Subject: Caged mini toy quadcopter for next season

Hello,

We mould and sell plastic toys. For next season we want a caged mini quadcopter for children to fly at home, on a football theme: the craft looks like a boot and the cage around it like the ball. We plan 200,000 a year.

It has to fit a retail tray of 180 x 180 mm, 145 mm high, and stand by itself on a table for take-off. Flying weight must stay under 65 g. It should hover for 5 minutes on a charge. On a half-empty battery it must still lift 1.25 times its own weight, or the rolls and the altitude hold will disappoint.

Our 2.4 GHz remote exists already and must reach it at 30 m. So does the charging lead: 5 V USB with a 2.0 x 0.6 mm barrel plug. The propellers must not be able to start while it charges, and a battery that is too cold or too hot must not be charged. Coloured lights at front and back should show which way it points.

Children will fly it into walls. A fall of 1 m onto a hard floor should leave it fit to fly and the cage unbent. A parent should be able to change a damaged cage with a small screwdriver. The battery must be out of a child's reach without a tool, and no screw may get lost when its compartment is opened. It has to pass EN 71-1 and EN IEC 62115.

Our toolroom builds moulds with two side slides at most. Final assembly is hand work with electric screwdrivers, and nobody solders there; circuit boards reach us populated and tested.

We can spend 9 US dollars on each craft ex works, without remote and packaging.

Please send us a design with your reasons.

Regards,
Product manager, toys

## Design

**What the weight limit leaves**

My tally is 12 g for the cage, 13 g for frame, belly and door, 5 g for boot, button and light bands, 12 g for motors, 1 g for propellers, 4 g for the board, 8 g for the cell and 1 g for small parts: 56 g. The expected mass is 49 g, within 40 to 60 g. I size the lift for 56 g, which needs 56 x 1.25 = 70 g of net thrust on a half-empty cell. A 1 m fall brings 0.056 x 9.81 x 1 = 0.55 J.

**Decisions**

1. **A ball with flat poles.** The cage is 160 mm across its equator ring and 130 mm high. A full ball of that width would stand 160 mm high, too tall for the tray, and would roll away. Each pole ends in a flat ring of 87.4 mm, on which the craft stands. Guards round the single propellers would be lighter, but would leave the boot open to knocks and lose the ball.

2. **44 mm propellers, 71 mm apart across and 67 mm along.** Their tips pass the boot at about 2.3 mm and the nearest cage post at 5.2 mm. Propellers of 55 mm would lift more for the same power, but would cut about 3 mm into the boot. Moving them out along their arms until the gap returns makes the cage about 183 mm wide, over the limit.

3. **Brushed coreless motors, direct drive.** Each motor is 7 x 20 mm with a 1 mm shaft. I estimate 25 g of thrust a rotor at 32,000 rpm on a full cell and 22 g on a half-empty one. With a tenth lost on cage and arms, that is 4 x 22 x 0.9 = 79 g, or 1.4 times 56 g. Full throttle takes the motor's whole rated 1 mN m; a hover at 25,000 rpm takes (25/32)² = 0.6 of it. Brushless motors would last longer, but need six switches each, 24 against 4. The cost aim decides against them. A gear stage would add a wheel and a bearing to each corner. Neighbouring rotors turn opposite ways, so their torques cancel.

4. **One 300 mAh lithium polymer cell.** A hover takes 10.5 W / 3.7 V = 2.8 A, which empties the cell in 6.4 minutes; with a reserve I count 0.09 h, or 5.4 minutes. A 500 mAh cell would weigh about 5 g more and bring the lift down to 79/61 = 1.3, close to the floor.

5. **A frame that is loaded from below.** One black PA6 moulding forms the deck, four hollow arms and the upper halves of the motor pods. The belly closes all of them from below. Separate arms would need joints and screws at each corner. Thrust hardly loads an arm: 0.25 N x 31 mm on two webs of 0.85 x 7.5 mm gives about 0.5 MPa. So in flight filling and wire room set the section. A fall loads the arms harder, through the cups under the pods; that has to be worked out before release. PA6 melts only at about 220 °C, but creeps well below that. Each motor takes 1.4 A x 3.7 V = 5.2 W at full throttle and gives 3.4 W to its shaft; whether the pod keeps its grip, warmed by the other 1.8 W, is to be measured.

6. **A PP lattice that folds.** The struts follow a football's edges, 1.1 mm thick and mostly 2.4 mm wide. The same cage in PA6 would weigh about 15 g. I estimate that it begins to yield at 4.4 N on one spot of an end ring. To take 0.55 J elastically at that force, it would have to give 250 mm, more than its own width. Struts twice as thick would add about 7 g, use up the lift reserve and still not stay elastic. So I keep it light and make it a spare part.

7. **A seam at the equator.** Both halves then leave the mould along the vertical axis. A vertical seam would cut the rings on which the craft stands. Four screws hold the halves at the uprights by the arms, and six hooks hold the seam between them. Four more screws fix the lower half's cups to the pods.

8. **A boot that is also the aerial's cover.** A quarter wave at 2.4 GHz is about 31 mm. The tall heel lets 28.5 mm of wire stand upright above the board. The boot is 0.9 mm ABS, which takes a glossy face and printing, and snaps on with four tabs.

9. **Battery and charging.** The door's two screws have waisted necks, which are meant to keep them in the door. The charging socket sits in the left flank, in a cradle that backs it up against a hard push of the plug. The charger gives 0.3 A, and only while a thermistor on the cell reads 3 to 45 °C. The plugged-in lead holds the board's regulator off, so no motor can start.

10. **Plugs in place of soldering.** Each motor has a 5 A plug. The cell has a keyed 15 A plug, mated outside the door and laid on the cell's back. Motor leads run in the arms, where combs pinch them clear of the closing belly.

**How each piece is made at 200,000 a year**

- Frame, belly, battery door: injection-moulded PA6, 0.85 mm walls. Pod bores and snap loops lie along the draw, so frame and belly need no slides.
- Cage halves: injection-moulded PP, one cavity each. The mould reaches the hooks, eyes and screw wells through the windows.
- Boot: injection-moulded ABS; two slides form the windows of its tabs.
- Power button: injection-moulded ABS, parted at its flange.
- Light bands: diffusing PC, one mould for nose and tail; LEDs give the colours.
- Propellers: injection-moulded PA6, which fills a 0.5 mm blade; two hands, two moulds.
- Flight board: four-layer FR4, delivered populated.
- Barometer foam and battery pad: die cut.
- Bought: motors, cell, connectors, switch, thermistor, screws.

**From bare frame to closed ball**

1. Push the motors into the frame from below; a dab of silicone stops each can from turning.
2. Stick in the barometer foam, fit the board, drive three screws.
3. Press the leads into the combs and the plugs into their sockets.
4. Set both light bands, snap on the belly, drive four screws.
5. Mate the battery plug, insert the cell, screw on the door.
6. Drop in the button and snap on the boot.
7. Press on the propellers: one pip to one pip, two to two.
8. Screw the pods into the lower cage, snap on the upper cage, drive its four screws from below.

For service, the battery door is reached through the 82 mm opening of the lower end ring. Eight screws and six hooks free the cage.

**Check against the brief**

- Tray 180 x 180 x 145 mm: met, 160 x 160 x 130 mm.
- Stands by itself: met, on the lower end ring.
- Under 65 g: met by estimate, 49 g expected and 56 g by tally, both without rotor guards; to be weighed.
- 5 minutes of hover: 5.4 calculated without the guards, to be tested.
- Lift of 1.25 on a half-empty cell: 1.4 calculated, again without them, to be tested.
- 30 m of radio: to be tested with your remote, whose protocol I need for the board's radio.
- Charging lead: the socket matches. Its plug has to enter through a cage window and turn inside; to be tried with your lead.
- No start while charging, and temperature limits: provided for, to be tested.
- Lights front and back: provided for, to be tested.
- 1 m fall: missed for the cage, which can take a set. Whether the craft still flies is to be tested; a dent of 5.2 mm by a rotor brings the cage to the blades. A springier plastic such as TPU could stay unbent, but is heavier and would cost lift and hover time. Before the cage halves are released I need your answer: would you accept a cage that is replaced after such a fall?
- Cage changed with a small screwdriver: met for the eight screws. The six hooks have to be pushed free one by one with its tip; to be tried.
- Battery behind a tool: met, two screws hold the door.
- Screws kept: not shown. After 2.4 - 0.85 = 1.55 mm the 1.7 mm thread, still in its boss, meets the door's 1.3 mm hole and can turn out through the thread it once cut there. A retaining ring on the neck has to stop it, with a recess for it in the boss, which now begins right at the door; neither is in the model yet.
- EN 71-1 and EN IEC 62115: missed as long as a finger can reach the rotors; the rest is to be tested. The greatest risk is the openings, about 50 mm across in the lattice and 82 mm in the end rings, through which a finger reaches the blades. The controller stops all motors if one stays over 2.5 A for 0.2 s. That acts only after contact, so before release each rotor needs a guard, not yet drawn, that keeps a child's finger out from above, from below and from the side. Its bars have to stand close enough for that, yet be too stiff to bend into the blades, and beside the boot it has only the 2.3 mm that the tips leave. Weight, lift and hover time then have to be worked out again, with the thrust that the bars cost: 3 g of guards on top of the 56 g would already bring the hover down to 5.4 x (56/59)^1.5 = 5.0 minutes. Any thrust lost on top makes that a miss, which a larger cell and bay would have to mend within the limits on lift and weight.
- Two slides at most: met, two for the boot and none for the other pieces.
- No soldering in final assembly: met, as motors and cells are bought with their plugs fitted.
- 9 dollars: not costed; parts, moulding and hand work have to be added up before release. Brushed motors, four switches, the shared light-band mould and the slide-free tools serve it.

Another weak spot: four motors at their 4 A limit could draw 16 A, which the cell and its plug allow only in bursts. The controller's stop after 0.2 s has to end it; to be tried with all four propellers held.

design.py (build123d, millimetres) builds the pieces and their assembly, and ends with product, the parts list, where each made piece names the folder of its shop programs. Its other words: bodies: what moves as one, the first standing still; joins: how the copies of a body hold; joints: a tree, each at 0 in the pose drawn; holds_by: the pair that keeps a setting, or hand, or load; flexible: thin and springy; stops: copies that meet at the end of a range; followers: pushed along until they touch; cables: drawn only; order: each copy with the way it comes from, and how far; show: about six seconds of the product at work; yearly: how many are made in a year; spec: the ratings, loads, sizes and flows of such a product; drives: what moves each axis; balances: it walks, flies, swims or balances. Part 1 of 2:

FILE: design.py
"""Caged mini toy quadcopter with a football-boot canopy. The toe points to -y; heights count from the cage's centre."""

import functools
import itertools
import math
from bisect import bisect

from build123d import *


DRAFT = 0.7
WALL = 0.85  # frame, belly and door
PLAY = 0.1
GRIP = 0.09  # interference on the motor cans and shafts
LATCH_PLAY = 0.15  # behind each catch

# Cage: the edges of a football, cut off at both poles
CAGE_D = 160
CAGE_H = 130
BALL_R = 78.5
STRUT_T = 1.1  # light enough to fly: the lattice takes a knock by folding, and is a spare part after hard ones
STRUT_W = 2.4
END_STRUT_W = 3.2  # the struts that carry an end ring
UPRIGHT_W = 3.6
RING_H = 3
END_RING_D = 87.4
END_RING_W = 2.6
POST_R = 75  # posts and sockets behind the four uprights at the arms
POST_D = 3
POST_TAPER = (5.5, 12, 75.7)  # a post runs out into its upright under the blades, 5 clear of their tips: from and to which height, to which radius
SOCKET_D = 4.3
SOCKET_FLOOR = 1
SOCKET_WELL = 2.5  # for the head of a cage screw
CAGE_SCREW_D = 1.2
CAGE_PILOT = 0.95
NOTCH = (2.1, 14.5)  # where the well breaks out under the upright: width, height
WELL_END = 23
RIB_R = 75  # ribs behind the nose and tail uprights
RIB_W = 3
RIB_TOP = 17.6
LUG_R = 76  # two lugs on each side of the equator ring
LUG_ANGLE = 6.5
HOOK = (1.4, 1.2, 0.75, 0.35)  # snap hook under each rib and lug: width, thickness at the root and at the barb, barb
HOOK_HEAD = 1.3
EYE = (RIB_W, 3)  # the lower half's eye for it: width, depth
WEB_T = 1.2
WEB_TOP = -2.5
CUP_D = 9
CUP_LOW = -17.4

# Rotors
MOTOR_X = 35.5
MOTOR_Y = 33.5
MOTOR_D = 7
MOTOR_L = 20
MOTOR_FACE = 10
SHAFT_D = 1
SHAFT_OUT = 5
NOSE_D = 2.5
PROP_D = 44
PROP_LOW = 11.3
HUB_D = 3.8
HUB_H = 5.5
HUB_BORE = 1.06
BLADE_Z = 2.3
CAMBER_R = 15
BLADE_T = 0.5  # as thin as PA6 fills, so that the blade thins no further toward its tip
BLADE_EDGE = 0.3
# Radius, half chord, pitch angle, thickness
BLADE = [(1.2, 1.3, 24, 1), (4, 1.9, 24, 0.85), (7, 2.7, 23.5, 0.7), (10, 3.15, 22.5, 0.6), (13, 3.3, 20.5, 0.55), (16, 3.1, 18, BLADE_T), (18.5, 2.7, 16, BLADE_T),
         (20.3, 2.05, 15, BLADE_T), (21.4, 1.35, 14.5, BLADE_T), (PROP_D / 2, 0.6, 14, BLADE_T)]
# From the trailing to the leading edge: place along the chord, share of what the blade is thicker than its edges
AEROFOIL = [(-1, 0), (-0.9, 0.5), (-0.7, 0.9), (-0.4, 1), (0, 1), (0.4, 1), (0.7, 0.95), (0.9, 0.6), (1, 0)]
PIP = (0.8, 0.25, 1.5)  # one pip on propeller A and its arms, two on B and its arms: diameter, height, pitch
PIPS = {-1: 1, 1: 2}
PIP_R = (3.5, 7)  # the first pip's distance from the shaft: on a blade, on an arm

# Chassis
BODY_L = 72
BODY_W = 27
SOLE = 7.2
BAND_TOP = 5.3
BAND_LOW = 0.3
BAND_T = 1
SPLIT = -1.3  # seam between frame and belly
BELLY_LOW = -12.8
BELLY_R = 9
ARM_ANGLE = 45
ARM_L = 36
ARM_W = 5.5
ARM_TOP = 6.2
ARM_FLOOR = 0.9
BEVEL = 0.8
FLANK = (31, 19.6)
FLANK_LOW = -11.5
BLISTER = (35, 11)
BLISTER_TOP = 4.4
BLISTER_LOW = -9.5
POD_D = 9.3
POD_TOP = MOTOR_FACE + WALL
POD_LOW = -13.8
POD_BORE = MOTOR_D - GRIP  # the slotted pod springs on the can
POD_SEAT_L = 3
POD_MOUTH_D = 4.2
POD_WINDOW_W = 2.2
UPPER_WINDOW = 4
LOWER_WINDOW = -5.6
FOOT_D = 6.6  # spigot under each pod, screwed into its cup
FOOT_L = 1.7
FOOT_BOSS = (2.6, -12.1)  # diameter and top
CUP_SEAT = POD_LOW - FOOT_L - WALL  # under the head of a cup's screw
DUCT_W = 2  # way for the leads up the pod's inner side
DUCT_R = 5.1
BULGE_W = 3.2  # the same way in the belly, wide so that it closes over the leads without touching them
COMBS = (7.5, 23)  # ribs that pinch the leads in each arm, from the motor's axis
COMB_SLOT = 1.15
LOOP_W = 4.6
LOOP_TOP = 3
LOOP_LOW = -7.5
CATCH_W = 2.2
CATCH_Z = 1.8
BARB = 0.5
PANEL = (12.4, -2.2)  # blank panel in the belly's nose: width, upper edge
JACK_D = 4.8  # nose of the charging socket in the left flank
JACK_FACE = 18.2
JACK_PLAY = 0.25
SEAM_W = 0.5
SEAM_DEEP = 0.2

# Boot. Rows from the toe's centre to the heel's: y, height of the arch, fullness of its flank and of its crown
BOOT_WALL = 0.9
BOOT_TOP = 33.5
ANKLE_W = 19.6
BOOT = [
    ((BODY_W - BODY_L) / 2, 17.5, 3.6, 2.2),
    (-18.5, 17.7, 3.6, 2.2),
    (-14.5, 18, 3.6, 2.2),
    (-10.5, 18.4, 3.6, 2.2),
    (-6.5, 18.8, 3.6, 2.2),
    (-2.5, 19.3, 3.6, 2.2),
    (1, 20.2, 3.6, 2.2),
    (4.1, 21.9, 3.6, 2.2),
    (6.2, 24.4, 3.7, 2.2),
    (7.8, 27.4, 3.9, 2.2),
    (9.2, 30.4, 4.3, 2.3),
    (10.7, 32.6, 5.5, 2.7),
    (12.7, 33.4, 8.5, 3.8),
    (15.5, BOOT_TOP, 13, 5.5),
    (18.8, BOOT_TOP, 17, 7),
    ((BODY_L - BODY_W) / 2, BOOT_TOP, 18, 7.5),
]
BADGE_Y = 21
BADGE_D = 14.4
VENT_R = 2.1
LACES_Y = [-13.2 + 3 * k for k in range(5)]
LACE_SPAN = 14
LACE_W = 0.9
LACE_H = 0.45
THROAT = (11.6, -17.2)  # sunk tongue in front of the laces: width, front
TOE_SEAM = (20.6, -33, -11)  # width, front, where it ends
WELT = (0.8, 0.3)  # finer seam round it: distance, width
EYESTAY = [(10.3, -11.5), (8.9, -6), (9.2, 0.5)]  # seam beside the laces
EYESTAY_CURL = [(8.3, -0.6), (7.2, 0.7), (5.4, 0.9)]  # round the last eyelet
PERFORATIONS = [(0, -21.8), (2.4, -22.5), (4.6, -23.4), (1.3, -19.8), (3.7, -20.6), (5.8, -21.6)]
TABS_Y = (-19, 1)  # snap tabs of the boot
TAB_X = 6.5
TAB_W = 4
TAB_LOW = 4.1
TOOTH = (0.35, 1.8)  # what the deck's tooth reaches into a tab's window, and its width
LIP_W = 13  # lips under the boot's toe and heel
BUTTON_Y = -28
BUTTON_D = 4.6
BUTTON_TOP = 17.6
BUTTON_SEAT = 14
BUTTON_WALL = 1
BUTTON_TRAVEL = 0.25
BUTTON_LIFT = 0.5  # free lift under the boot, so that no stack of tolerances holds the switch down
FLANGE_TOP = BUTTON_SEAT - BUTTON_LIFT

# Board, battery, sockets and screws: all inside
BOARD_Z = 1.2
BOARD_T = 0.8
BOARD_TOP = BOARD_Z + BOARD_T
BOARD = (23.6, 37.6)
TONGUE = (12, 68)
BOARD_EAR = (16.2, 7)  # carries the charging socket: reach, width
BOARD_PINS = [(-9.3, -16.2), (9.3, 16.2)]
BOARD_SCREWS = [*[(-x, y) for x, y in BOARD_PINS], (0, BUTTON_Y + 4.9)]  # the last takes the finger's force on the switch
BOARD_HOLE = 1.6
BELLY_SCREWS = [(x, y) for x in (-9, 9) for y in (-22.5, 22.5)]
DOOR_SCREWS = [(0, -26.5), (0, 26.5)]
DOOR_SCREW = (1.7, 6, 1.1, 2.4)  # captive: thread, length, neck, its length
DOOR_HOLE = 1.3  # under the thread, which is driven through it once and then stays behind it
DOOR_PILOT = 1.35
DOOR_WELL = 3.4
DOOR_BOSS = (3.6, 6)  # diameter, depth of its pilot
SCREW_D = 1.4
SCREW_L = 4
SCREW_HOLE = 1.6
PILOT = 1.1
BOSS_D = 3.2
WELL_D = 3.1
DOOR = (18, 40)
DOOR_EAR = (8, 60)
DOOR_SEAT = -10.2
DOOR_VENTS = [(x, y) for x in (-3, 0, 3) for y in (-15.5, 15.5)]
DOOR_VENT = (6, 1.2)
BRACKETS_Y = (-7.5, 7.5)  # carry the roof of the bay
BRACKET_W = 2.4
ROOF_T = 0.65
BAY_L = 39  # between the end walls, at the roof; they open toward the door
BAY_SLOT = 8.4  # along the whole roof, for the battery plug and its leads
CELL = (17, 38, 6.5)  # a 36 mm cell and its protection board
CELL_PAD = (8, 24, 2)
PAD_SQUEEZED = 1.5  # the pad gives as the cell swells by a tenth
CELL_TOP = BELLY_LOW + WALL + PAD_SQUEEZED + CELL[2]
THERMISTOR_AT = (-5.8, -17.4)  # its leads in the board
THERMISTOR = (1.8, 4.4, 1.4)  # bead, how far behind the leads it lies on the cell, pitch of the leads
BAROMETER_AT = (0, -9)
FOAM = (6, 6, 5)  # open-cell, squeezed by a third over the sensor
STUB_D = 2.2
DECK_WINDOW = (14, 16, 12.5)  # width, length, y
SWITCH_W = 6
SWITCH_H = 4.3
SWITCH_BODY_H = 3.5
SWITCH_PADS = (8, 4.5)
JACK_BODY = (9.1, 16.2, 5)  # from x, to x, square
JACK_PINS = [(12, 1.7), (12, -1.7)]
JACK_PEGS = [(10.5, 0), (13.5, 0)]
PEG_HOLE = 1
CRADLE_TOP = SPLIT - PLAY  # ribs of the belly behind and beside the socket
MOTOR_SOCKET_AT = (7, 9.6)
MOTOR_SOCKET = (5.4, 5.6, 2.2, 2, 0.8)  # low two-pole socket, open downward: width, depth, height, pitch, hole
BATTERY_PLUG = (6.2, 3.4, 2)  # A30 plug and socket: width, height, pitch
BATTERY_PAIR = (7.5, 5.5, 3.5)  # lengths: the socket, the plug's grip, its nose
BATTERY_PAIR_Y = -7  # the socket's mouth, as the pair lies on the cell
PIGTAIL_PINS = [(2.9, 16.8), (-2.9, 16.8)]  # plus and minus
PIGTAIL_HOLE = 1.5
ANTENNA_AT = (0, 29.5)
WIRE_HOLE = 0.8
THERMISTOR_HOLE = 0.5
LEAD_D = 0.6  # 30 AWG, as sold on the motors
BATTERY_LEAD_D = 1.5  # 22 AWG silicone

CENTRE = CAGE_H / 2
DECK = SOLE - WALL
INNER_R = BALL_R - STRUT_T
MOTOR_LOW = MOTOR_FACE - MOTOR_L
PHI = (1 + math.sqrt(5)) / 2
LOW = (Align.CENTER, Align.CENTER, Align.MIN)
HIGH = (Align.CENTER, Align.CENTER, Align.MAX)
CORNERS = [(-1, -1), (-1, 1), (1, 1), (1, -1)]  # front right, rear right, rear left, front left
PODS = [Location((sx * MOTOR_X, sy * MOTOR_Y, 0), (0, 0, math.degrees(math.atan2(sy * math.sin(math.radians(ARM_ANGLE)), sx * math.cos(math.radians(ARM_ANGLE)))))) for sx, sy in CORNERS]
PROP_ANGLES = [-36, 36, -24, 25]
HANDS = [1, -1, 1, -1]  # 1 turns anticlockwise: one hand on each diagonal, so that the torques cancel
LEAN = math.tan(math.radians(DRAFT))


def up(z):
    return Plane.XY.offset(z)


def down(z):
    """A plane that looks down, with y as it is and x reversed."""
    return Plane((0, 0, z), x_dir=(-1, 0, 0), z_dir=(0, 0, -1))


def stud(d, start, end, draft=DRAFT):
    """A round post or core pin, d across at the height start, that narrows toward end."""
    length = abs(end - start)
    with BuildPart() as part:
        with Locations(up(start) if end > start else down(start)):
            if draft:
                Cone(d / 2, d / 2 - length * math.tan(math.radians(draft)), length, align=LOW)
            else:
                Cylinder(d / 2, length, align=LOW)
    return part.part


def frustum(a, b):
    """The solid between two polygons, with flat sides."""
    sides = [[p, q, s, r] for p, q, r, s in zip(a, a[1:] + a[:1], b, b[1:] + b[:1])]
    return Solid(Shell([Face(Wire.make_polygon(corners)) for corners in (a, b, *sides)]))


def block(x, y, start, end, draft=DRAFT):
    """A rib or pocket, x by y at the height start, that narrows toward end."""
    less = abs(end - start) * math.tan(math.radians(draft))
    return frustum(*[[(sx * (x / 2 - off), sy * (y / 2 - off), z) for sx, sy in CORNERS] for z, off in ((start, 0), (end, less))])


def pin(d, start, end):
    """A straight pin with a lead-in at its end."""
    with BuildPart() as part:
        add(stud(d, start, end, 0))
        chamfer(part.edges().group_by(Axis.Z)[-1 if end > start else 0], min(0.3, d / 5))
    return part.part


def seat(d, start, end, lead=0.2):
    """A straight bore with a lead-in at its mouth."""
    with BuildPart() as part:
        add(stud(d, start, end, 0))
        add(stud(d + 2 * lead, start, start + math.copysign(lead, end - start), 45))
    return part.part


def hull(inset=0):
    """The body's plan, so far inside its outline."""
    with BuildSketch() as plan:
        SlotOverall(BODY_L - 2 * inset, BODY_W - 2 * inset, rotation=90)
    return plan.sketch


# ---- Cage

def cyclic(*rows):
    return [Vector(p) for p in sorted({tuple(s * row[(k + i) % 3] for i, s in enumerate(signs)) for row in rows for k in range(3) for signs in itertools.product((1, -1), repeat=3)})]


NODES = [v.normalized() * (BALL_R - STRUT_T / 2) for v in cyclic((0, 3 * PHI, 1), (1, 2 * PHI, 2 + PHI), (PHI, 2 * PHI + 1, 2))]
CELLS = [(v.normalized(), n) for n, rows in ((5, [(0, PHI, 1)]), (6, [(1, 1, 1), (PHI, 0, 1 / PHI)])) for v in cyclic(*rows) if v.Z >= 0]
POST_ANGLE = math.degrees(math.atan2(2 + PHI, 2 * PHI))
NODE_Z = (BALL_R - STRUT_T / 2) / math.hypot(1, 3 * PHI)
POSTS = [Rotation(0, 0, a) for a in (POST_ANGLE, 180 - POST_ANGLE, 180 + POST_ANGLE, -POST_ANGLE)]
RIBS = [Rotation(0, 0, a) for a in (90, -90)]
LUGS = [Rotation(0, 0, side + s * LUG_ANGLE) * Pos(LUG_R, 0) for side in (0, 180) for s in (-1, 1)]
HOOKS = [*LUGS, *[turn * Pos(RIB_R, 0) for turn in RIBS]]
HOOK_CATCH = EYE[1] + LATCH_PLAY


def cell_walls(centre, count, share=1.0):
    """The planes round one window, as inward normal and distance from the ball's centre. share 0 gives the struts' middles."""
    across = Plane((0, 0, 0), z_dir=centre)
    nodes = sorted(sorted(NODES, key=centre.dot)[-count:], key=lambda v: math.atan2(v.dot(across.y_dir), v.dot(across.x_dir)))
    walls = []
    for a, b in zip(nodes, nodes[1:] + nodes[:1]):
        normal, lean = a.cross(b).normalized(), Vector(0, 0, share * LEAN)
        width = END_STRUT_W if max(a.Z, b.Z) > CENTRE else STRUT_W
        if a.Z * b.Z < -1:  # an upright narrows toward the equator for draft
            normal, width = (normal - lean).normalized(), UPRIGHT_W
        elif abs(a.Z) + abs(b.Z) < 1:  # the bar along the equator at each side
            width = RING_H
        elif abs(normal.Z) < 0.35:  # a steep strut has its sides along the mould's draw
            level = Vector(a.Y - b.Y, b.X - a.X).normalized()
            normal = (level * math.copysign(1, level.dot(normal)) + lean).normalized()
        walls.append((normal, normal.dot(a + b) / 2 + share * width / 2))
    return walls


def cell_corners(centre, walls, depth):
    corners = []
    for (m, g), (n, h) in zip(walls, walls[1:] + walls[:1]):
        corners.append((n.cross(centre) * g + centre.cross(m) * h + m.cross(n) * depth) / m.dot(n.cross(centre)))
    return corners


def window(centre, count, share=1.0):
    walls = cell_walls(centre, count, share)
    return frustum(*[cell_corners(centre, walls, depth) for depth in (0.8 * BALL_R, 1.1 * BALL_R)])


def ball(radius, top):
    """A half ball, cut off at that height."""
    with BuildPart() as part:
        with BuildSketch(Plane.XZ):
            Circle(radius)
            Rectangle(radius, top, align=(Align.MIN, Align.MIN), mode=Mode.INTERSECT)
        revolve(axis=Axis.Z)
    return part.part


def dome(reach=0):
    """Half of the lattice with its end ring, pole up. reach: how far the struts' feet reach out to the equator ring."""
    with BuildPart() as part:
        with BuildSketch(Plane.XZ):
            Circle(BALL_R)
            if reach:
                Rectangle(BALL_R + reach, RING_H / 2, align=(Align.MIN, Align.MIN))
            Circle(INNER_R, mode=Mode.SUBTRACT)
            Rectangle(CAGE_D, CENTRE, align=(Align.MIN, Align.MIN), mode=Mode.INTERSECT)
        revolve(axis=Axis.Z)
        add([window(*cell) for cell in CELLS], mode=Mode.SUBTRACT)
        with BuildSketch(down(CENTRE)):
            Circle(END_RING_D / 2)
            Circle(END_RING_D / 2 - END_RING_W, mode=Mode.SUBTRACT)
        extrude(amount=STRUT_T)
    return part.part


def post(d, height):
    """A round post that is tied back to its upright."""
    with BuildPart() as part:
        with BuildSketch(down(height)):
            with Locations((-POST_R, 0)):
                Circle(d / 2)
                Rectangle(BALL_R - POST_R, min(d, UPRIGHT_W), align=(Align.MAX, Align.CENTER))
        extrude(amount=height, taper=DRAFT)
        add(ball(BALL_R - STRUT_T / 3, CENTRE), mode=Mode.INTERSECT)
    return part.part


def post_relief():
    """What is taken off the inner side of an upper post, so that the blades pass it."""
    low, high, radius = POST_TAPER
    foot, top = POST_R - POST_D / 2 - PLAY, RIB_TOP + 3
    with BuildPart() as part:
        with BuildSketch(Plane.XZ):
            Polygon((foot, low), (radius, high), (radius + (top - high) * LEAN, top), (foot - 1, top), align=None)
        extrude(amount=POST_D, both=True)
        with Locations((POST_R, 0)):
            add(block(4 * POST_D, POST_D + 0.2, low, top, -DRAFT), mode=Mode.INTERSECT)
    return part.part


def rib():
    with BuildPart() as part:
        add(frustum(*[[(x, s * (RIB_W / 2 + z * LEAN), z) for x, s in ((RIB_R + z * LEAN, -1), (RIB_R + z * LEAN, 1), (BALL_R, 1), (BALL_R, -1))] for z in (0, RIB_TOP)]))
        add(ball(BALL_R - STRUT_T / 3, CENTRE), mode=Mode.INTERSECT)
    return part.part


def hook():
    """Hangs from the seam, with x outward from its inner face. Its root fills the eye and locates the halves; its barb points inward."""
    width, root, neck, barb = HOOK
    tip = -HOOK_CATCH - HOOK_HEAD
    with BuildPart() as part:
        with BuildSketch(Plane.XZ):
            Polygon((0, 0), (0, -HOOK_CATCH), (-barb, -HOOK_CATCH), (-barb, -HOOK_CATCH - 0.3), (0.1, tip), (neck - 0.1, tip), (neck, -HOOK_CATCH), (root, 0), align=None)
        extrude(amount=width, both=True)
        add(block(4 * root, width, 0, tip), mode=Mode.INTERSECT)
    return part.part


def make_upper_cage():
    with BuildPart() as cage:
        add(dome(reach=0.5))
        with BuildSketch(up(-RING_H / 2)):
            Circle(CAGE_D / 2)
            Circle(BALL_R + PLAY, mode=Mode.SUBTRACT)
        extrude(amount=RING_H)
        with Locations(*POSTS):
            add(post(POST_D, NODE_Z))
            add(post_relief(), mode=Mode.SUBTRACT)
            with Locations((POST_R, 0)):
                add(seat(CAGE_PILOT, 0, SCREW_L), mode=Mode.SUBTRACT)
        with Locations(*RIBS):
            add(rib())
        with Locations(*LUGS):
            Box(BALL_R - LUG_R - 0.3, HOOK[0], RING_H / 2, align=(Align.MIN, Align.CENTER, Align.MIN))
        with Locations(*HOOKS):
            add(hook())
    return cage.part


def web_planes():
    """A level plane on each cup's axis, with x outward to its socket."""
    socket = Vector(POST_R, 0).rotate(Axis.Z, POST_ANGLE)
    ways = [(Vector(sx * MOTOR_X, sy * MOTOR_Y), Vector(sx * (socket.X - MOTOR_X), sy * (socket.Y - MOTOR_Y))) for sx, sy in CORNERS]
    return [Plane(cup, x_dir=way, z_dir=(0, 0, 1)) for cup, way in ways], ways[0][1].length


def make_lower_cage():
    """Drawn pole up, like the upper half; it is turned over in the product."""
    planes, span = web_planes()
    with BuildPart() as web:
        with Locations((span / 2, 0, 0)):
            add(block(span, WEB_T + 0.15, -CUP_LOW, 0))
        with BuildSketch(Plane.XZ):
            Polygon((0, -POD_LOW), (CUP_D / 2, -POD_LOW), (span - SOCKET_D / 2, -WEB_TOP), (span, -WEB_TOP), (span, -CUP_LOW), (0, -CUP_LOW), align=None)
        extrude(amount=WEB_T, both=True, mode=Mode.INTERSECT)
        add(stud(CUP_D, -CUP_LOW, -POD_LOW))
        add(seat(FOOT_D + 2 * PLAY, -POD_LOW, -POD_LOW + FOOT_L), mode=Mode.SUBTRACT)
        add(stud(CAGE_SCREW_D + 2 * PLAY, -POD_LOW, -CUP_SEAT, 0), mode=Mode.SUBTRACT)
        add(stud(SOCKET_WELL, -CUP_SEAT, -CUP_LOW, 0), mode=Mode.SUBTRACT)
    with BuildPart() as cage:
        add(dome())
        with Locations(*[p.location for p in planes]):
            add(web.part)
        with Locations(*POSTS):
            add(post(SOCKET_D, -CUP_LOW))
            with Locations((POST_R, 0)):
                add(stud(CAGE_SCREW_D + 2 * PLAY, 0, SOCKET_FLOOR, 0), mode=Mode.SUBTRACT)
                add(stud(SOCKET_WELL, SOCKET_FLOOR, WELL_END, -0.55), mode=Mode.SUBTRACT)
                with Locations((SOCKET_D / 2, 0, 0)):
                    add(block(SOCKET_D, NOTCH[0], WELL_END, NOTCH[1]), mode=Mode.SUBTRACT)
        with Locations(*RIBS):
            add(rib())
        with Locations(*HOOKS):  # eyes for the upper half's hooks
            with Locations((-WALL, 0)):
                Box(WALL + BALL_R - LUG_R - 0.3, *EYE, align=(Align.MIN, Align.CENTER, Align.MIN))
            with Locations((HOOK[1] / 2, 0)):
                add(block(HOOK[1] + PLAY, HOOK[0] + 2 * PLAY, 0, HOOK_CATCH + HOOK_HEAD + 0.3, 0.5), mode=Mode.SUBTRACT)
                add(block(HOOK[1] + PLAY + 0.4, HOOK[0] + 2 * PLAY + 0.4, 0, 0.3, 40), mode=Mode.SUBTRACT)
    return cage.part


# ---- Frame, belly, door and light bands

def arm(inset=0):
    """An arm from its pod inward along -x; with inset, the channel in it."""
    half, top = ARM_W / 2 - inset, ARM_TOP - inset
    lean, bevel = (top - SPLIT) * math.tan(math.radians(DRAFT)), BEVEL - 0.6 * inset
    with BuildPart() as part:
        with BuildSketch(Plane.YZ):
            side = [(half, SPLIT), (half - lean, top - bevel), (half - lean - bevel, top)]
            Polygon(*side, *[(-y, z) for y, z in side[::-1]], align=None)
        extrude(amount=-ARM_L)
    return part.part


def bevelled(size, top, bevel, inset=0):
    """A box on the seam between frame and belly, with the far edges of its two flanks bevelled."""
    with BuildPart() as part:
        add(block(size[0] - 2 * inset, size[1] - 2 * inset, SPLIT, top - math.copysign(inset, top)))
        chamfer(part.edges().group_by(Axis.Z)[-1 if top > 0 else 0].filter_by(Axis.Y), bevel - 0.6 * inset)
    return part.part


def pod_slots(start, end):
    """Three slots in a pod's wall, outward and to both sides, through which the motor shows."""
    with BuildPart() as part:
        with Locations(*[Rotation(0, 0, a) for a in (-90, 0, 90)]):
            with Locations((POD_BORE / 2 + 0.8, 0, 0)):
                add(block(2.2, POD_WINDOW_W, start, end))
    return part.part


def waist(more=0):
    """The part of the plan that lies between the arms' outer faces."""
    reach = ARM_W / math.sqrt(2) - MOTOR_X + MOTOR_Y + more
    with BuildSketch() as plan:
        Polygon((BODY_W, -BODY_W - reach), (BODY_W, BODY_W + reach), (0, reach), (-BODY_W, BODY_W + reach), (-BODY_W, -BODY_W - reach), (0, -reach), align=None)
    return plan.sketch


def comb():
    """A rib across an arm's channel. Both leads are pressed side by side into its slot, through a mouth with a lead-in."""
    low, top = SPLIT + 0.7, ARM_TOP - WALL / 2
    with BuildPart() as part:
        add(block(WALL, ARM_W - WALL, top, low, 0.5))
        with BuildSketch(Plane.YZ):
            side = [(COMB_SLOT / 2 + 0.5, low), (COMB_SLOT / 2, low + 0.8), (COMB_SLOT / 2 - (top - low) * LEAN, top)]
            Polygon(*side, *[(-y, z) for y, z in side[::-1]], align=None)
        extrude(amount=WALL, both=True, mode=Mode.SUBTRACT)
        add(Pos(ARM_L / 2, 0) * arm(WALL / 2), mode=Mode.INTERSECT)
    return part.part


def make_frame():
    with BuildPart() as pod:
        add(stud(POD_D, SPLIT, POD_TOP))
        chamfer(pod.edges().group_by(Axis.Z)[-1], 0.3)
        add(arm())
        with BuildSketch(Plane.XZ):  # catch for the belly's loop
            root = POD_D / 2 - 0.3
            Polygon((root, CATCH_Z), (root, CATCH_Z - 2), (POD_D / 2 + BARB, CATCH_Z - 0.5), (POD_D / 2 + BARB, CATCH_Z), align=None)
        extrude(amount=CATCH_W / 2 - PLAY, both=True)
    with BuildPart() as channel:
        add(arm(WALL))
        add(stud(POD_D, SPLIT, ARM_TOP, -DRAFT), mode=Mode.SUBTRACT)
        with Locations((-DUCT_R, 0, 0)):
            add(block(DUCT_R, DUCT_W, SPLIT, ARM_TOP - WALL))
        with Locations(*[(-x, 0) for x in COMBS]):
            add(comb(), mode=Mode.SUBTRACT)
        add(stud(MOTOR_D + 0.25, SPLIT, MOTOR_FACE - POD_SEAT_L))
        add(seat(POD_BORE, MOTOR_FACE - POD_SEAT_L, MOTOR_FACE, 0.05))
        add(stud(POD_MOUTH_D, MOTOR_FACE, POD_TOP, 0))
        add(pod_slots(POD_TOP, UPPER_WINDOW))
    with BuildPart() as frame:
        extrude(up(BAND_TOP) * hull(), amount=SOLE - BAND_TOP)
        add(bevelled(FLANK, ARM_TOP, BEVEL))
        add(bevelled(BLISTER, BLISTER_TOP, 1.8))
        with Locations(*PODS):
            add(pod.part)
            add(channel.part, mode=Mode.SUBTRACT)
        with Locations(*[place * Pos(-PIP_R[1] - k * PIP[2], 0) for place, hand in zip(PODS, HANDS) for k in range(PIPS[hand])]):
            add(stud(PIP[0], ARM_TOP, ARM_TOP + PIP[1], 10))
        extrude(up(SPLIT) * hull(WALL - PLAY), amount=DECK - SPLIT, taper=DRAFT, mode=Mode.SUBTRACT)
        add(bevelled(FLANK, ARM_TOP, BEVEL, WALL), mode=Mode.SUBTRACT)
        add(bevelled(BLISTER, BLISTER_TOP, 1.8, WALL), mode=Mode.SUBTRACT)
        with BuildSketch(up(SOLE)):  # lips that locate the boot's toe and heel, and leave its flanks free
            add(hull(BOOT_WALL + 2 * PLAY))
            add(hull(BOOT_WALL + 2 * PLAY + WALL), mode=Mode.SUBTRACT)
            Rectangle(LIP_W, BODY_L, mode=Mode.INTERSECT)
        extrude(amount=0.8)
        with Locations((0, BELLY_SCREWS[0][1] - 0.2)):  # rib that ties the three bosses behind the switch
            add(block(2 * abs(BELLY_SCREWS[0][0]), WALL + PLAY, DECK, DECK - 2.2))
        with BuildSketch(Plane.YZ.offset(FLANK[0] / 2)):  # upper half of the charging socket's hole
            with Locations((0, SPLIT)):
                Circle(JACK_D / 2 + JACK_PLAY)
        extrude(amount=JACK_D, mode=Mode.SUBTRACT)
        with Locations(*BELLY_SCREWS, *BOARD_SCREWS):
            add(stud(BOSS_D, DECK, BOARD_TOP))
            add(seat(PILOT, BOARD_TOP, DECK), mode=Mode.SUBTRACT)
        with Locations(*BOARD_PINS):
            add(stud(2.2, DECK, BOARD_TOP))
        with Locations(*BOARD_PINS):
            add(pin(BOARD_HOLE - 2 * PLAY, BOARD_TOP, BOARD_Z - 0.5))
        with Locations((0, BUTTON_Y)):  # guide of the power button
            add(stud(BUTTON_D + 2 * WALL, SOLE, SOLE + 1.5, 0))
        add(stud(STUB_D, SOLE, POD_TOP, 3))  # stub of the sprue, under the boot
        with BuildSketch(up(DECK)):
            with Locations((0, BUTTON_Y), ANTENNA_AT):
                Circle(BUTTON_D / 2)
            with Locations(*[(s * (TAB_X - 0.8), y) for s in (-1, 1) for y in TABS_Y]):
                Rectangle(1.8, TAB_W + 0.4)
            with Locations(*[(s * TAB_X, y) for s in (-1, 1) for y in TABS_Y]):
                Rectangle(2 * TOOTH[0], TOOTH[1], mode=Mode.SUBTRACT)
            with Locations((0, DECK_WINDOW[2])):
                RectangleRounded(*DECK_WINDOW[:2], 2)
        extrude(amount=3, mode=Mode.SUBTRACT)
        with Locations(*[Location((s * (TAB_X - TOOTH[0]), y, SOLE), (0, 45, 0)) for s in (-1, 1) for y in TABS_Y]):  # lead-in of each tooth
            Box(0.3, TOOTH[1], 0.3, mode=Mode.SUBTRACT)
    return frame.part


@functools.cache
def tub(inset=0):
    """The belly's rounded body, so far inside its skin."""
    with BuildPart() as part:
        extrude(down(BAND_LOW) * hull(inset), amount=BAND_LOW - BELLY_LOW - inset, taper=DRAFT)
        fillet(part.edges().group_by(Axis.Z)[0], BELLY_R - inset)
    return part.part


def door_plan(more=0):
    with BuildSketch() as plan:
        Rectangle(DOOR[0] + 2 * more, DOOR[1] + 2 * more)
        Rectangle(DOOR_EAR[0] + 2 * more, DOOR_EAR[1] + 2 * more)
        fillet(plan.vertices(), 1)
    return plan.sketch


def duct(inset=0):
    """The bulge in which a motor's leads rise to the arm; with inset, the way inside it."""
    out, low = DUCT_R + WALL - inset, MOTOR_LOW - 2.6 - WALL + inset
    with BuildPart() as part:
        add(block(2 * out + 0.1, BULGE_W + 2 * (WALL - inset), SPLIT, low))
        with BuildSketch(Plane.XZ):
            Polygon((0, SPLIT), (-out - 1, SPLIT), (-out - 1, low + 3.6), (-out + 2, low), (0, low), align=None)
        extrude(amount=ARM_W, both=True, mode=Mode.INTERSECT)
    return part.part


def bay(more=0):
    """The cell's room, from the door's opening to the roof, so much longer at each end. Its ends lean in, and centre the cell as it enters."""
    slope = (DOOR[1] / 2 + PLAY - BAY_L / 2) / (CELL_TOP - BELLY_LOW)
    rise = lambda z: z - BELLY_LOW
    return frustum(*[[(sx * (DOOR[0] / 2 + PLAY + more - rise(z) * LEAN), sy * (DOOR[1] / 2 + PLAY + more - rise(z) * slope), z) for sx, sy in CORNERS] for z in (BELLY_LOW, CELL_TOP + more)])


def make_belly():
    floor, roof = SPLIT - ARM_FLOOR, CELL_TOP + ROOF_T
    with BuildPart() as pod:
        add(stud(POD_D, SPLIT, POD_LOW))
        add(pin(FOOT_D, POD_LOW, POD_LOW - FOOT_L))
        add(duct())
        with Locations((-ARM_L / 2, 0, floor)):
            Box(ARM_L, ARM_W, ARM_FLOOR, align=LOW)  # the arm's floor
        with Locations((-ARM_L / 2 + 1.5, 0, SPLIT)):
            Box(ARM_L / 2, ARM_W - 2 * WALL - 3 * PLAY, 0.5, align=LOW)  # tongue in the frame's channel
        with Locations((POD_D / 2, 0)):  # the snap loop's legs run on down the pod
            add(block(2 * WALL + 2 * PLAY, LOOP_W, SPLIT, LOOP_LOW, 2))
        with Locations((POD_D / 2 + PLAY + WALL / 2, 0, 0)):
            add(block(WALL, LOOP_W, SPLIT, LOOP_TOP, 0.5))
        with Locations(*[Location((POD_D / 2 + PLAY + WALL, s * LOOP_W / 2, floor), (0, 0, 45)) for s in (-1, 1)]):
            add(block(0.7, 0.7, LOOP_LOW - floor, LOOP_TOP - floor, 0), mode=Mode.SUBTRACT)  # bevelled corners
        with Locations((POD_D / 2 + WALL - 2 * PLAY, 0, 0)):
            add(block(2 * WALL, CATCH_W + 0.25, LOOP_LOW, CATCH_Z + LATCH_PLAY), mode=Mode.SUBTRACT)
        add(stud(MOTOR_D + 4 * PLAY, SPLIT, MOTOR_LOW - 2 * PLAY), mode=Mode.SUBTRACT)
        add(stud(MOTOR_D + 1, SPLIT, SPLIT - 0.7, 30), mode=Mode.SUBTRACT)  # lead-in for the can
        add(stud(FOOT_D - 2 * WALL, MOTOR_LOW, POD_LOW - FOOT_L + WALL), mode=Mode.SUBTRACT)
        add(duct(WALL), mode=Mode.SUBTRACT)
        with Locations((-DUCT_R + 1, 0)):  # lead-in for the leads
            add(block(2.8, BULGE_W + 0.7, SPLIT, SPLIT - 0.8, 30), mode=Mode.SUBTRACT)
        add(stud(FOOT_BOSS[0], POD_LOW - FOOT_L, FOOT_BOSS[1], 0))
        add(seat(CAGE_PILOT, POD_LOW - FOOT_L, FOOT_BOSS[1]), mode=Mode.SUBTRACT)
        add(pod_slots(POD_LOW, LOWER_WINDOW) - stud(FOOT_D + 0.2, POD_LOW, MOTOR_LOW, -DRAFT), mode=Mode.SUBTRACT)
    with BuildPart() as panel_seam:
        with BuildSketch(Plane.XZ.offset(DOOR_EAR[1] / 2 + WALL)):
            with Locations((0, PANEL[1])):
                Trapezoid(PANEL[0] + SEAM_W, BELLY_R + 3, 89, align=(Align.CENTER, Align.MAX))
        extrude(amount=BODY_W)
        add(tub(SEAM_DEEP), mode=Mode.SUBTRACT)
        with BuildSketch(down(BAND_LOW)):  # the panel's face; its upper seam opens along the mould's draw
            add(hull(SEAM_DEEP))
            Rectangle(PANEL[0] - SEAM_W, BODY_L, mode=Mode.INTERSECT)
        extrude(amount=BAND_LOW - BELLY_LOW, taper=DRAFT, mode=Mode.SUBTRACT)
    with BuildPart() as fittings:
        with Locations(*[(0, y) for y in BRACKETS_Y]):
            add(block(DOOR[0] + 2 * WALL + 3 * PLAY, BRACKET_W, BELLY_LOW, roof))
        with Locations((0, 0, CELL_TOP)):  # roof, which shields the cell from the sockets
            Box(DOOR[0] - 0.4, BAY_L + WALL, ROOF_T, align=LOW)
        with BuildPart(mode=Mode.PRIVATE) as ends:  # end walls of the bay
            add(bay(ROOF_T))
            Box(BODY_W, BAY_L - 2 * WALL, BODY_W, mode=Mode.SUBTRACT)
        add(ends.part)
        back, side = JACK_BODY[0] - LATCH_PLAY - WALL, JACK_BODY[2] / 2 + JACK_PLAY + WALL / 2
        with Locations(*[((back + BLISTER[0] / 2) / 2, s * side) for s in (-1, 1)]):  # cradle of the charging socket: two cheeks, and a back that takes the plug's push
            add(block(BLISTER[0] / 2 - back + 0.3, WALL + 0.15, BELLY_LOW, CRADLE_TOP, 0.5))
        with Locations((back + WALL / 2, 0)):
            add(block(WALL, 2 * side, CELL_TOP, CRADLE_TOP, 0.5))
        add(bay(), mode=Mode.SUBTRACT)
        add(block(BAY_SLOT, BAY_L + 6, SPLIT, BELLY_LOW), mode=Mode.SUBTRACT)
        with Locations((THERMISTOR_AT[0] + 1, THERMISTOR_AT[1] + THERMISTOR[1] - 0.5, CELL_TOP)):  # notch for the thermistor
            Box(THERMISTOR[0] + 3.4, THERMISTOR[1] + 1, ROOF_T, align=LOW, mode=Mode.SUBTRACT)
        with Locations(*BELLY_SCREWS):
            add(stud(WELL_D + 2 * WALL + 0.1, BELLY_LOW, BOARD_TOP))
        for x, y in DOOR_SCREWS:  # each door boss hangs on a rib from wall to wall
            with Locations((x, y)):
                add(stud(DOOR_BOSS[0], DOOR_SEAT, DOOR_SEAT + DOOR_BOSS[1] + WALL))
                add(block(BODY_W, WALL + 0.1, BELLY_LOW, DOOR_SEAT + 3.5))
        add(tub(WALL / 2).fuse(bevelled(FLANK, FLANK_LOW, 1, WALL / 2), bevelled(BLISTER, BLISTER_LOW, 1.8, WALL / 2), block(BODY_W, BODY_L, BAND_LOW, BOARD_TOP, 0)), mode=Mode.INTERSECT)
    with BuildPart() as belly:
        add(tub())
        extrude(up(SPLIT) * waist(PLAY), amount=SOLE, mode=Mode.SUBTRACT)
        add(bevelled(FLANK, FLANK_LOW, 1))
        add(bevelled(BLISTER, BLISTER_LOW, 1.8))
        with Locations(*PODS):
            add(pod.part)
        add(tub(WALL), mode=Mode.SUBTRACT)
        add(bevelled(FLANK, FLANK_LOW, 1, WALL), mode=Mode.SUBTRACT)
        add(bevelled(BLISTER, BLISTER_LOW, 1.8, WALL), mode=Mode.SUBTRACT)
        add(panel_seam.part, mode=Mode.SUBTRACT)
        add(fittings.part)
        extrude(up(BELLY_LOW) * door_plan(PLAY), amount=DOOR_SEAT - BELLY_LOW, mode=Mode.SUBTRACT)
        with Locations(*BELLY_SCREWS):
            add(stud(WELL_D + 0.2, BELLY_LOW, BOARD_TOP - WALL), mode=Mode.SUBTRACT)
            add(stud(SCREW_HOLE, BOARD_TOP - WALL, BOARD_TOP, 0), mode=Mode.SUBTRACT)
        with Locations(*DOOR_SCREWS):
            add(seat(DOOR_PILOT, DOOR_SEAT, DOOR_SEAT + DOOR_BOSS[1]), mode=Mode.SUBTRACT)
        with BuildSketch(Plane.YZ.offset(FLANK[0] / 2)):  # lower half of the charging socket's hole
            with Locations((0, SPLIT)):
                Circle(JACK_D / 2 + JACK_PLAY)
        extrude(amount=JACK_D, mode=Mode.SUBTRACT)
    return belly.part


def make_battery_door():
    with BuildPart() as door:
        add(tub())
        add(tub(WALL), mode=Mode.SUBTRACT)
        extrude(up(BELLY_LOW) * door_plan(-PLAY), amount=DOOR_SEAT - BELLY_LOW, mode=Mode.INTERSECT)
        with Locations(*DOOR_SCREWS):
            add(stud(DOOR_WELL + 2 * WALL, BELLY_LOW + WALL / 2, DOOR_SEAT, 0))
            add(stud(DOOR_WELL, BELLY_LOW, DOOR_SEAT - WALL, 0), mode=Mode.SUBTRACT)
            add(seat(DOOR_HOLE, DOOR_SEAT - WALL, DOOR_SEAT, 0.1), mode=Mode.SUBTRACT)
        with BuildSketch(up(BELLY_LOW)):
            with Locations(*DOOR_VENTS):
                SlotOverall(DOOR_VENT[0], DOOR_VENT[1], rotation=90)
        extrude(amount=WALL, mode=Mode.SUBTRACT)
    return door.part


def make_light_band():
    """The nose's band; the tail's is the same piece."""
    with BuildPart() as band:
        extrude(up(BAND_LOW) * hull(), amount=BAND_TOP - BAND_LOW, taper=DRAFT)
        extrude(down(BAND_TOP) * hull(BAND_T), amount=BAND_TOP - BAND_LOW, taper=DRAFT, mode=Mode.SUBTRACT)
        rib_r = BODY_W / 2 - WALL - PLAY - BAND_T / 2
        spots = [Location((0, (BODY_W - BODY_L) / 2, 0), (0, 0, a)) for a in (-45, -135)] + [Location((0, -BOARD[1] / 2 - 1, 0), (0, 0, a)) for a in (0, 180)]
        with Locations(*spots):  # ribs that reach behind the frame's and the belly's rims
            with Locations((rib_r, 0, 0)):
                add(block(BAND_T, 1.4, BAND_LOW, DECK - 2 * PLAY, 0.5))
                add(block(BAND_T, 1.4, BAND_LOW, BAND_LOW - 1, 0.5))
            with Locations((rib_r + BAND_T / 2, 0, 0)):
                add(block(BAND_T, 1.2, BAND_LOW, BAND_TOP, 0.5))
        extrude(down(SOLE) * waist(PLAY), amount=2 * SOLE, mode=Mode.SUBTRACT)
        split(bisect_by=Plane.XZ)
    return band.part


# ---- Boot and power button

def boot_arch(y, top, fullness, crown, inset):
    """Evenly spaced points on the left half of the boot's section at y, from the sole to the ridge. The flank leans in toward the ankle."""
    fine, count = [], 24
    for k in range(301):
        z = top - (top - SOLE + inset) * (1 - k / 300) ** crown
        share = (z - SOLE) / (BOOT_TOP - SOLE)
        flank = (BODY_W + (ANKLE_W - BODY_W) * (0.6 * share + 0.4 * share ** 2)) / 2 - inset
        fine.append(Vector(flank * (1 - (max(z - SOLE, 0) / (top - SOLE)) ** fullness) ** (1 / crown), y, z))
    run = [0, *itertools.accumulate((b - a).length for a, b in zip(fine, fine[1:]))]
    spots = [(bisect(run, s := k * run[-1] / count) - 1, s) for k in range(count)]
    return [*(fine[i] + (fine[i + 1] - fine[i]) * ((s - run[i]) / (run[i + 1] - run[i])) for i, s in spots), Vector(0, y, top)]


@functools.cache
def boot_body(inset=0):
    """The boot as a solid, so far inside its skin: two flanks through the arches, closed by a revolved toe and heel."""
    arches = []
    for k, (y, top, *fullness) in enumerate(BOOT):
        slope = math.atan2(BOOT[k + 1][1] - BOOT[k - 1][1], BOOT[k + 1][0] - BOOT[k - 1][0]) if 0 < k < len(BOOT) - 1 else 0
        arches.append(boot_arch(y + inset * math.sin(slope), top - inset * math.cos(slope), *fullness, inset))
    flank = Face.make_surface_from_array_of_points(arches, tol=0.02, min_deg=3, max_deg=3)
    toe, _, _, heel = flank.edges().sort_by(Axis.Y)
    skin = [flank, flank.mirror(Plane.YZ), *[Face.revolve(arch, 180, Axis((0, arch.center().Y, 0), way)) for arch, way in ((toe, (0, 0, -1)), (heel, (0, 0, 1)))]]
    sole = Face(Wire([face.edges().filter_by(lambda e: e.length > 1).sort_by(Axis.Z)[0] for face in skin]))
    return Solid(Shell([*skin, sole]))


def make_boot():
    with BuildPart() as laces:
        with BuildSketch(up(BUTTON_SEAT)):
            for y0, y1 in zip(LACES_Y, LACES_Y[1:]):
                for s in (-1, 1):
                    with Locations((0, (y0 + y1) / 2)):
                        Rectangle(math.hypot(LACE_SPAN, y1 - y0), LACE_W, rotation=s * math.degrees(math.atan2(y1 - y0, LACE_SPAN)))
            with Locations(*[(s * LACE_SPAN / 2, y) for s in (-1, 1) for y in LACES_Y]):
                Circle(LACE_W)
        extrude(amount=10)
        add(Pos(0, 0, LACE_H) * boot_body(), mode=Mode.INTERSECT)
    with BuildPart() as stitching:
        width, front, end = TOE_SEAM
        with BuildSketch(up(SOLE + 4)):
            with Locations((0, front + BODY_L / 2)):
                for out, seam in (WELT, (0, SEAM_W)):
                    SlotOverall(BODY_L + 2 * out + seam, width + 2 * out + seam, rotation=90)
                    SlotOverall(BODY_L + 2 * out - seam, width + 2 * out - seam, rotation=90, mode=Mode.SUBTRACT)
            with Locations((0, end)):
                Rectangle(BODY_W, BODY_L, align=(Align.CENTER, Align.MIN), mode=Mode.SUBTRACT)
            with Locations((0, THROAT[1])):
                Rectangle(width, SEAM_W, align=(Align.CENTER, Align.MIN))
                Rectangle(THROAT[0], LACES_Y[0] - LACE_W - THROAT[1], align=(Align.CENTER, Align.MIN))
            for s in (-1, 1):
                SlotArc(Edge.make_three_point_arc(*[(s * x, y) for x, y in EYESTAY]), SEAM_W)
                SlotArc(Edge.make_three_point_arc(*[(s * x, y) for x, y in EYESTAY_CURL]), WELT[1])
            with Locations(*{(s * x, y) for s in (-1, 1) for x, y in PERFORATIONS}):
                Circle(0.4)
            with Locations((0, BUTTON_Y)):
                Circle(BUTTON_D / 2 + WALL)
            with Locations((0, BADGE_Y)):
                Circle(BADGE_D / 2 + SEAM_W)
                Circle(BADGE_D / 2, mode=Mode.SUBTRACT)
        extrude(amount=BOOT_TOP)
        add(Pos(0, 0, -SEAM_DEEP) * boot_body(), mode=Mode.SUBTRACT)
    with BuildPart() as fittings:
        with Locations((0, BUTTON_Y)):
            add(stud(BUTTON_D + 2 * BOOT_WALL, BUTTON_SEAT, BUTTON_TOP, 0))
        with Locations(*[(s * (TAB_X - BOOT_WALL / 2), y) for s in (-1, 1) for y in TABS_Y]):
            add(block(BOOT_WALL, TAB_W, SOLE, SOLE + 15, -0.55))
        add(Pos(0, 0, -BOOT_WALL / 2) * boot_body(), mode=Mode.INTERSECT)
    with BuildPart() as boot:
        add(boot_body())
        add(laces.part)
        add(stitching.part, mode=Mode.SUBTRACT)
        add(boot_body(BOOT_WALL), mode=Mode.SUBTRACT)
        add(fittings.part)
        for y in TABS_Y:  # tabs with a lead-in, whose windows snap over the deck's teeth; a squeeze on the flanks frees them
            with BuildSketch(Plane.XZ.offset(-y)):
                Polygon((TAB_X - BOOT_WALL, SOLE), (TAB_X - BOOT_WALL, TAB_LOW), (TAB_X - BOOT_WALL / 2, TAB_LOW), (TAB_X, TAB_LOW + 1.1), (TAB_X, SOLE), align=None)
                mirror(about=Plane.YZ)
            extrude(amount=TAB_W / 2, both=True)
            with Locations((0, y, SOLE)):
                Box(2 * TAB_X, TOOTH[1] + 2 * LATCH_PLAY, WALL + LATCH_PLAY, align=HIGH, mode=Mode.SUBTRACT)
        with Locations((0, BUTTON_Y)):
            add(stud(BUTTON_D + 0.4, BUTTON_SEAT, BUTTON_TOP + 1, -DRAFT), mode=Mode.SUBTRACT)
        with BuildSketch(down(BOOT_TOP + 0.5)):  # vents in the football on the ankle
            with Locations((0, BADGE_Y)):
                with PolarLocations(BADGE_D / 2 - VENT_R - 0.3, 4, 45):
                    RegularPolygon(VENT_R, 5, rotation=180)
        extrude(amount=3 * BOOT_WALL, mode=Mode.SUBTRACT)
    return boot.part


def make_power_button():
    tip = BOARD_TOP + SWITCH_H
    with BuildPart() as button:
        add(stud(BUTTON_D, FLANGE_TOP, BUTTON_TOP))
        fillet(button.edges().group_by(Axis.Z)[-1], 0.6)
        add(stud(BUTTON_D + 1.8, FLANGE_TOP, FLANGE_TOP - BUTTON_WALL, 0))  # flange
        add(stud(BUTTON_D - 0.2, FLANGE_TOP - BUTTON_WALL, tip))  # stem
        add(stud(BUTTON_D - 2 * BUTTON_WALL - 0.2, tip, BUTTON_TOP - BUTTON_WALL), mode=Mode.SUBTRACT)
    return button.part


# ---- Propellers

def blade(hand, above=0, below=0, margin=0):
    """A twisted, cambered blade that thins from its root and toward its edges. hand 1 turns anticlockwise.
    With above or below: the slab of that height over or under its middle, wider by margin."""
    wires, foil = [], sorted((hand * u, share) for u, share in AEROFOIL)
    for x, chord, angle, thickness in BLADE:
        middle = [(y := u * (chord + margin), BLADE_Z + hand * y * math.tan(math.radians(angle)) - y * y / (2 * CAMBER_R), 0 if above or below else (BLADE_EDGE + share * (thickness - BLADE_EDGE)) / 2) for u, share in foil]
        top, low = (Edge.make_spline([(x, y, z + way * (half + more)) for y, z, half in middle], parameters=[u for u, _ in foil]) for way, more in ((1, above), (-1, below)))
        wires.append(Wire([top, Edge.make_line(top @ 1, low @ 1), low, Edge.make_line(low @ 0, top @ 0)]))
    return Solid.make_loft(wires)


def propeller(hand):
    with BuildPart() as prop:
        Cylinder(HUB_D / 2, HUB_H, align=LOW)
        fillet(prop.edges().group_by(Axis.Z)[-1], 1.3)
        with PolarLocations(0, 2):
            add(blade(hand))
            with Locations(*[(PIP_R[0] + k * PIP[2], 0) for k in range(PIPS[hand])]):
                add(stud(PIP[0], BLADE_Z, BLADE_Z + BLADE[1][3] / 2 + PIP[1], 3))
        with BuildSketch():  # three flats crush on the shaft, which bottoms in the bore
            Circle(HUB_BORE / 2)
            RegularPolygon((SHAFT_D - GRIP) / 2, 3, major_radius=False, mode=Mode.INTERSECT)
        extrude(amount=MOTOR_FACE + SHAFT_OUT - PROP_LOW, mode=Mode.SUBTRACT)
        add(stud(HUB_BORE + 0.4, 0, 0.3, 45), mode=Mode.SUBTRACT)
    return prop.part


def make_propeller_a():
    return propeller(-1)


def make_propeller_b():
    return propeller(1)


# ---- Board and pads

MOTOR_SOCKETS = [Location((sx * MOTOR_SOCKET_AT[0], sy * MOTOR_SOCKET_AT[1], BOARD_Z), (0, 0, -90 * sx)) for sx, sy in CORNERS]

BATTERY_PAIR_PLACE = Location((0, BATTERY_PAIR_Y, CELL_TOP + BATTERY_PLUG[1] / 2))
THERMISTOR_PINS = [(THERMISTOR_AT[0] + s * THERMISTOR[2] / 2, THERMISTOR_AT[1]) for s in (-1, 1)]


def socket_pins(place):
    return [tuple((place * Pos(s * MOTOR_SOCKET[3] / 2, 0, 0)).position)[:2] for s in (-1, 1)]


def board_plan():
    with BuildSketch() as plan:
        Rectangle(*BOARD)
        Rectangle(*TONGUE)
        chamfer(plan.vertices().group_by(Axis.Y)[0] + plan.vertices().group_by(Axis.Y)[-1], 2)
        Rectangle(*BOARD_EAR, align=(Align.MIN, Align.CENTER))
        fillet([v for v in plan.vertices() if min(abs(abs(v.Y) - size / 2) for size in (BOARD[1], BOARD_EAR[1])) < PLAY], 1)
    return plan.sketch


def make_flight_board():
    with BuildPart() as board:
        extrude(board_plan(), amount=BOARD_T)
        with BuildSketch():
            for d, places in ((BOARD_HOLE, BOARD_SCREWS + BOARD_PINS), (PIGTAIL_HOLE, PIGTAIL_PINS), (PEG_HOLE, JACK_PEGS), (WIRE_HOLE, [*JACK_PINS, ANTENNA_AT]),
                              (THERMISTOR_HOLE, THERMISTOR_PINS), *[(MOTOR_SOCKET[4], socket_pins(place)) for place in MOTOR_SOCKETS]):
                with Locations(*places):
                    Circle(d / 2)
        extrude(amount=BOARD_T, mode=Mode.SUBTRACT)
    return board.part


def pad(size):
    with BuildPart() as part:
        with BuildSketch():
            RectangleRounded(size[0], size[1], 1)
        extrude(amount=size[2])
    return part.part


def make_barometer_foam():
    return pad(FOAM)


def make_battery_pad():
    return pad(CELL_PAD)


# ---- Bought parts

def make_motor_can():
    """Two clockwise and two anticlockwise motors of one size, told apart by their leads; drawn as one piece"""
    with BuildPart() as can:
        Cylinder(MOTOR_D / 2, MOTOR_L, align=HIGH)
        fillet(can.edges().group_by(Axis.Z)[-1], 0.4)
        Cylinder(NOSE_D / 2, 0.5, align=LOW)  # front bush
        with Locations((0, 0, -MOTOR_L)):
            Cylinder(MOTOR_D / 2 - 0.5, 0.8, mode=Mode.SUBTRACT)  # the brush cap lies inside the rim
        with Locations((0, 0, 0.5)):
            Hole(SHAFT_D / 2 + 0.03, MOTOR_L - 1.5)
    return can.part


def make_motor_shaft():
    with BuildPart() as shaft:
        with Locations((0, 0, SHAFT_OUT)):
            Cylinder(SHAFT_D / 2, SHAFT_OUT + MOTOR_L - 3, align=HIGH)
        chamfer(shaft.edges().group_by(Axis.Z)[-1], 0.1)
    return shaft.part


def make_battery():
    with BuildPart() as cell:
        Box(*CELL, align=HIGH)
        fillet(cell.edges().filter_by(Axis.Y), 2)
        fillet(cell.faces().filter_by(Axis.Y).edges(), 0.5)
    return cell.part


def make_thermistor():
    """A bead on two springy leads, which hang from the board and press it on the cell. Drawn with the bead 0.2 into the pouch."""
    bead, back, pitch = THERMISTOR
    low = CELL_TOP + bead / 2 - 0.2 - BOARD_Z
    with BuildPart() as part:
        for s in (-1, 1):
            with BuildLine() as lead:
                FilletPolyline((s * pitch / 2, 0, BOARD_T + 0.5), (s * pitch / 2, 0, low + 1.6), (s * 0.3, back, low), radius=1)
            with BuildSketch(Plane(lead.line @ 0, z_dir=lead.line % 0)):
                Circle(THERMISTOR_HOLE / 2 - PLAY)
            sweep(path=lead.line)
        with Locations((0, back, low)):
            Sphere(bead / 2)
    return part.part


def make_motor_socket():
    """Hangs under the board, pins on the x axis. The plug is pressed up into it, and its leads leave toward +y."""
    width, depth, height, pitch, hole = MOTOR_SOCKET
    with BuildPart() as part:
        with Locations((0, depth / 2 - 1, 0)):
            Box(width, depth, height, align=HIGH)
        with Locations((0, (depth - 1.5) / 2, -0.5)):
            Box(width - 1, depth - 1.5, height, align=HIGH, mode=Mode.SUBTRACT)
        with Locations((0, depth - 1, -1)):
            Box(pitch + 1, 2, height, align=HIGH, mode=Mode.SUBTRACT)  # notch for the leads
        with Locations((pitch / 2, -0.5, -0.5)):
            Box(1, 1, height, align=HIGH, mode=Mode.SUBTRACT)  # keyway
        with GridLocations(pitch, 1, 2, 1):
            Cylinder(hole / 2 - PLAY, BOARD_T + 0.8, align=LOW)
    return part.part


def make_motor_plug():
    width, depth, height, pitch, hole = MOTOR_SOCKET
    with BuildPart() as part:
        with Locations((0, (depth - 1.5) / 2, -0.5)):
            Box(width - 1 + 0.04, depth - 1.5 + 0.04, height - 0.5, align=HIGH)
        chamfer(part.edges().group_by(Axis.Z)[-1], 0.15)
        with Locations((pitch / 2, -0.3, -0.5)):
            Box(0.8, 1, height - 0.5, align=HIGH)  # key
    return part.part


def battery_nose(less=0):
    """The section by which the battery plug enters its socket: two bevelled corners key it."""
    with BuildSketch(Plane.XZ) as section:
        Rectangle(BATTERY_PLUG[0] - 1.2 - less, BATTERY_PLUG[1] - 1 - less)
        chamfer(section.vertices().group_by(Axis.Y)[-1], 0.6)
    return section.sketch


def make_battery_socket():
    """On the board's pigtail; its mouth looks toward -y."""
    with BuildPart() as part:
        Box(BATTERY_PLUG[0], BATTERY_PAIR[0], BATTERY_PLUG[1], align=(Align.CENTER, Align.MIN, Align.CENTER))
        chamfer(part.edges().filter_by(Axis.Y), 0.4)
        extrude(battery_nose(), amount=BATTERY_PAIR[2] + 0.2, dir=(0, 1, 0), mode=Mode.SUBTRACT)
    return part.part


def make_battery_plug():
    with BuildPart() as part:
        Box(BATTERY_PLUG[0], BATTERY_PAIR[1], BATTERY_PLUG[1], align=(Align.CENTER, Align.MAX, Align.CENTER))
        chamfer(part.edges().filter_by(Axis.Y), 0.4)
        extrude(battery_nose(-0.04), amount=BATTERY_PAIR[2], dir=(0, 1, 0))
        chamfer(part.edges().group_by(Axis.Y)[-1], 0.3)
    return part.part


def make_charging_socket():
    """Takes the 2.0 x 0.6 mm barrel plug of the USB charging lead."""
    start, end, side = JACK_BODY
    with BuildPart() as jack:
        with Locations(((start + end) / 2, 0, 0)):
            Box(end - start, side, side, align=HIGH)
        with BuildSketch(Plane.YZ.offset(end)):
            with Locations((0, -side / 2)):
                Circle(JACK_D / 2)
        extrude(amount=JACK_FACE - end)
        fillet(jack.edges().group_by(Axis.X)[-1], 0.4)
        with BuildSketch(Plane.YZ.offset(JACK_FACE)):
            with Locations((0, -side / 2)):
                Circle(1.1)
        extrude(amount=-7, mode=Mode.SUBTRACT)
        with BuildSketch(Plane.YZ.offset(JACK_FACE - 7)):
            with Locations((0, -side / 2)):
                Circle(0.3)
        extrude(amount=5.5)
        with Locations(*JACK_PINS):
            Cylinder(WIRE_HOLE / 2 - PLAY, BOARD_T + 0.8, align=LOW)
        with Locations(*JACK_PEGS):  # locating pegs
            add(pin(PEG_HOLE - PLAY, 0, BOARD_T))
    return jack.part


def make_switch_body():
    with BuildPart() as body:
        Box(SWITCH_W, SWITCH_W, SWITCH_BODY_H, align=LOW)
        with GridLocations(SWITCH_PADS[0] - 0.5, SWITCH_PADS[1], 2, 2):
            Box(1.5, 0.7, 0.3, align=LOW)
        with Locations((0, 0, SWITCH_BODY_H)):
            Hole(1.8, 0.8 + BUTTON_TRAVEL)
    return body.part


def make_switch_plunger():
    with BuildPart() as plunger:
        add(pin(3.5, SWITCH_BODY_H - 0.8, SWITCH_H))
    return plunger.part


def tapping_screw(d, head_d, head_h, length=SCREW_L, neck=None):
    with BuildPart() as part:
        Cylinder(head_d / 2, head_h, align=LOW)
        fillet(part.edges().group_by(Axis.Z)[-1], d / 3)
        with Locations(*[Location((0, 0, head_h), (0, 0, a)) for a in (0, 90)]):
            Box(d, d / 4, head_h, mode=Mode.SUBTRACT)
        if neck:
            Cylinder(neck[0] / 2, neck[1], align=HIGH)
        add(pin(d, -neck[1] if neck else 0, -length))
    return part.part


def make_screw():
    return tapping_screw(SCREW_D, 2.7, 1.15)


def make_cage_screw():
    return tapping_screw(CAGE_SCREW_D, 2.3, 1)


def make_door_screw():
    return tapping_screw(DOOR_SCREW[0], 3, 1.1, DOOR_SCREW[1], DOOR_SCREW[2:])


def height(z, x=0, y=0):
    """A place in the product, from a height above the cage's centre."""
    return Location((x, y, CENTRE + z))


OVER = Rotation(0, 180, 0)
MIDDLE = height(0)
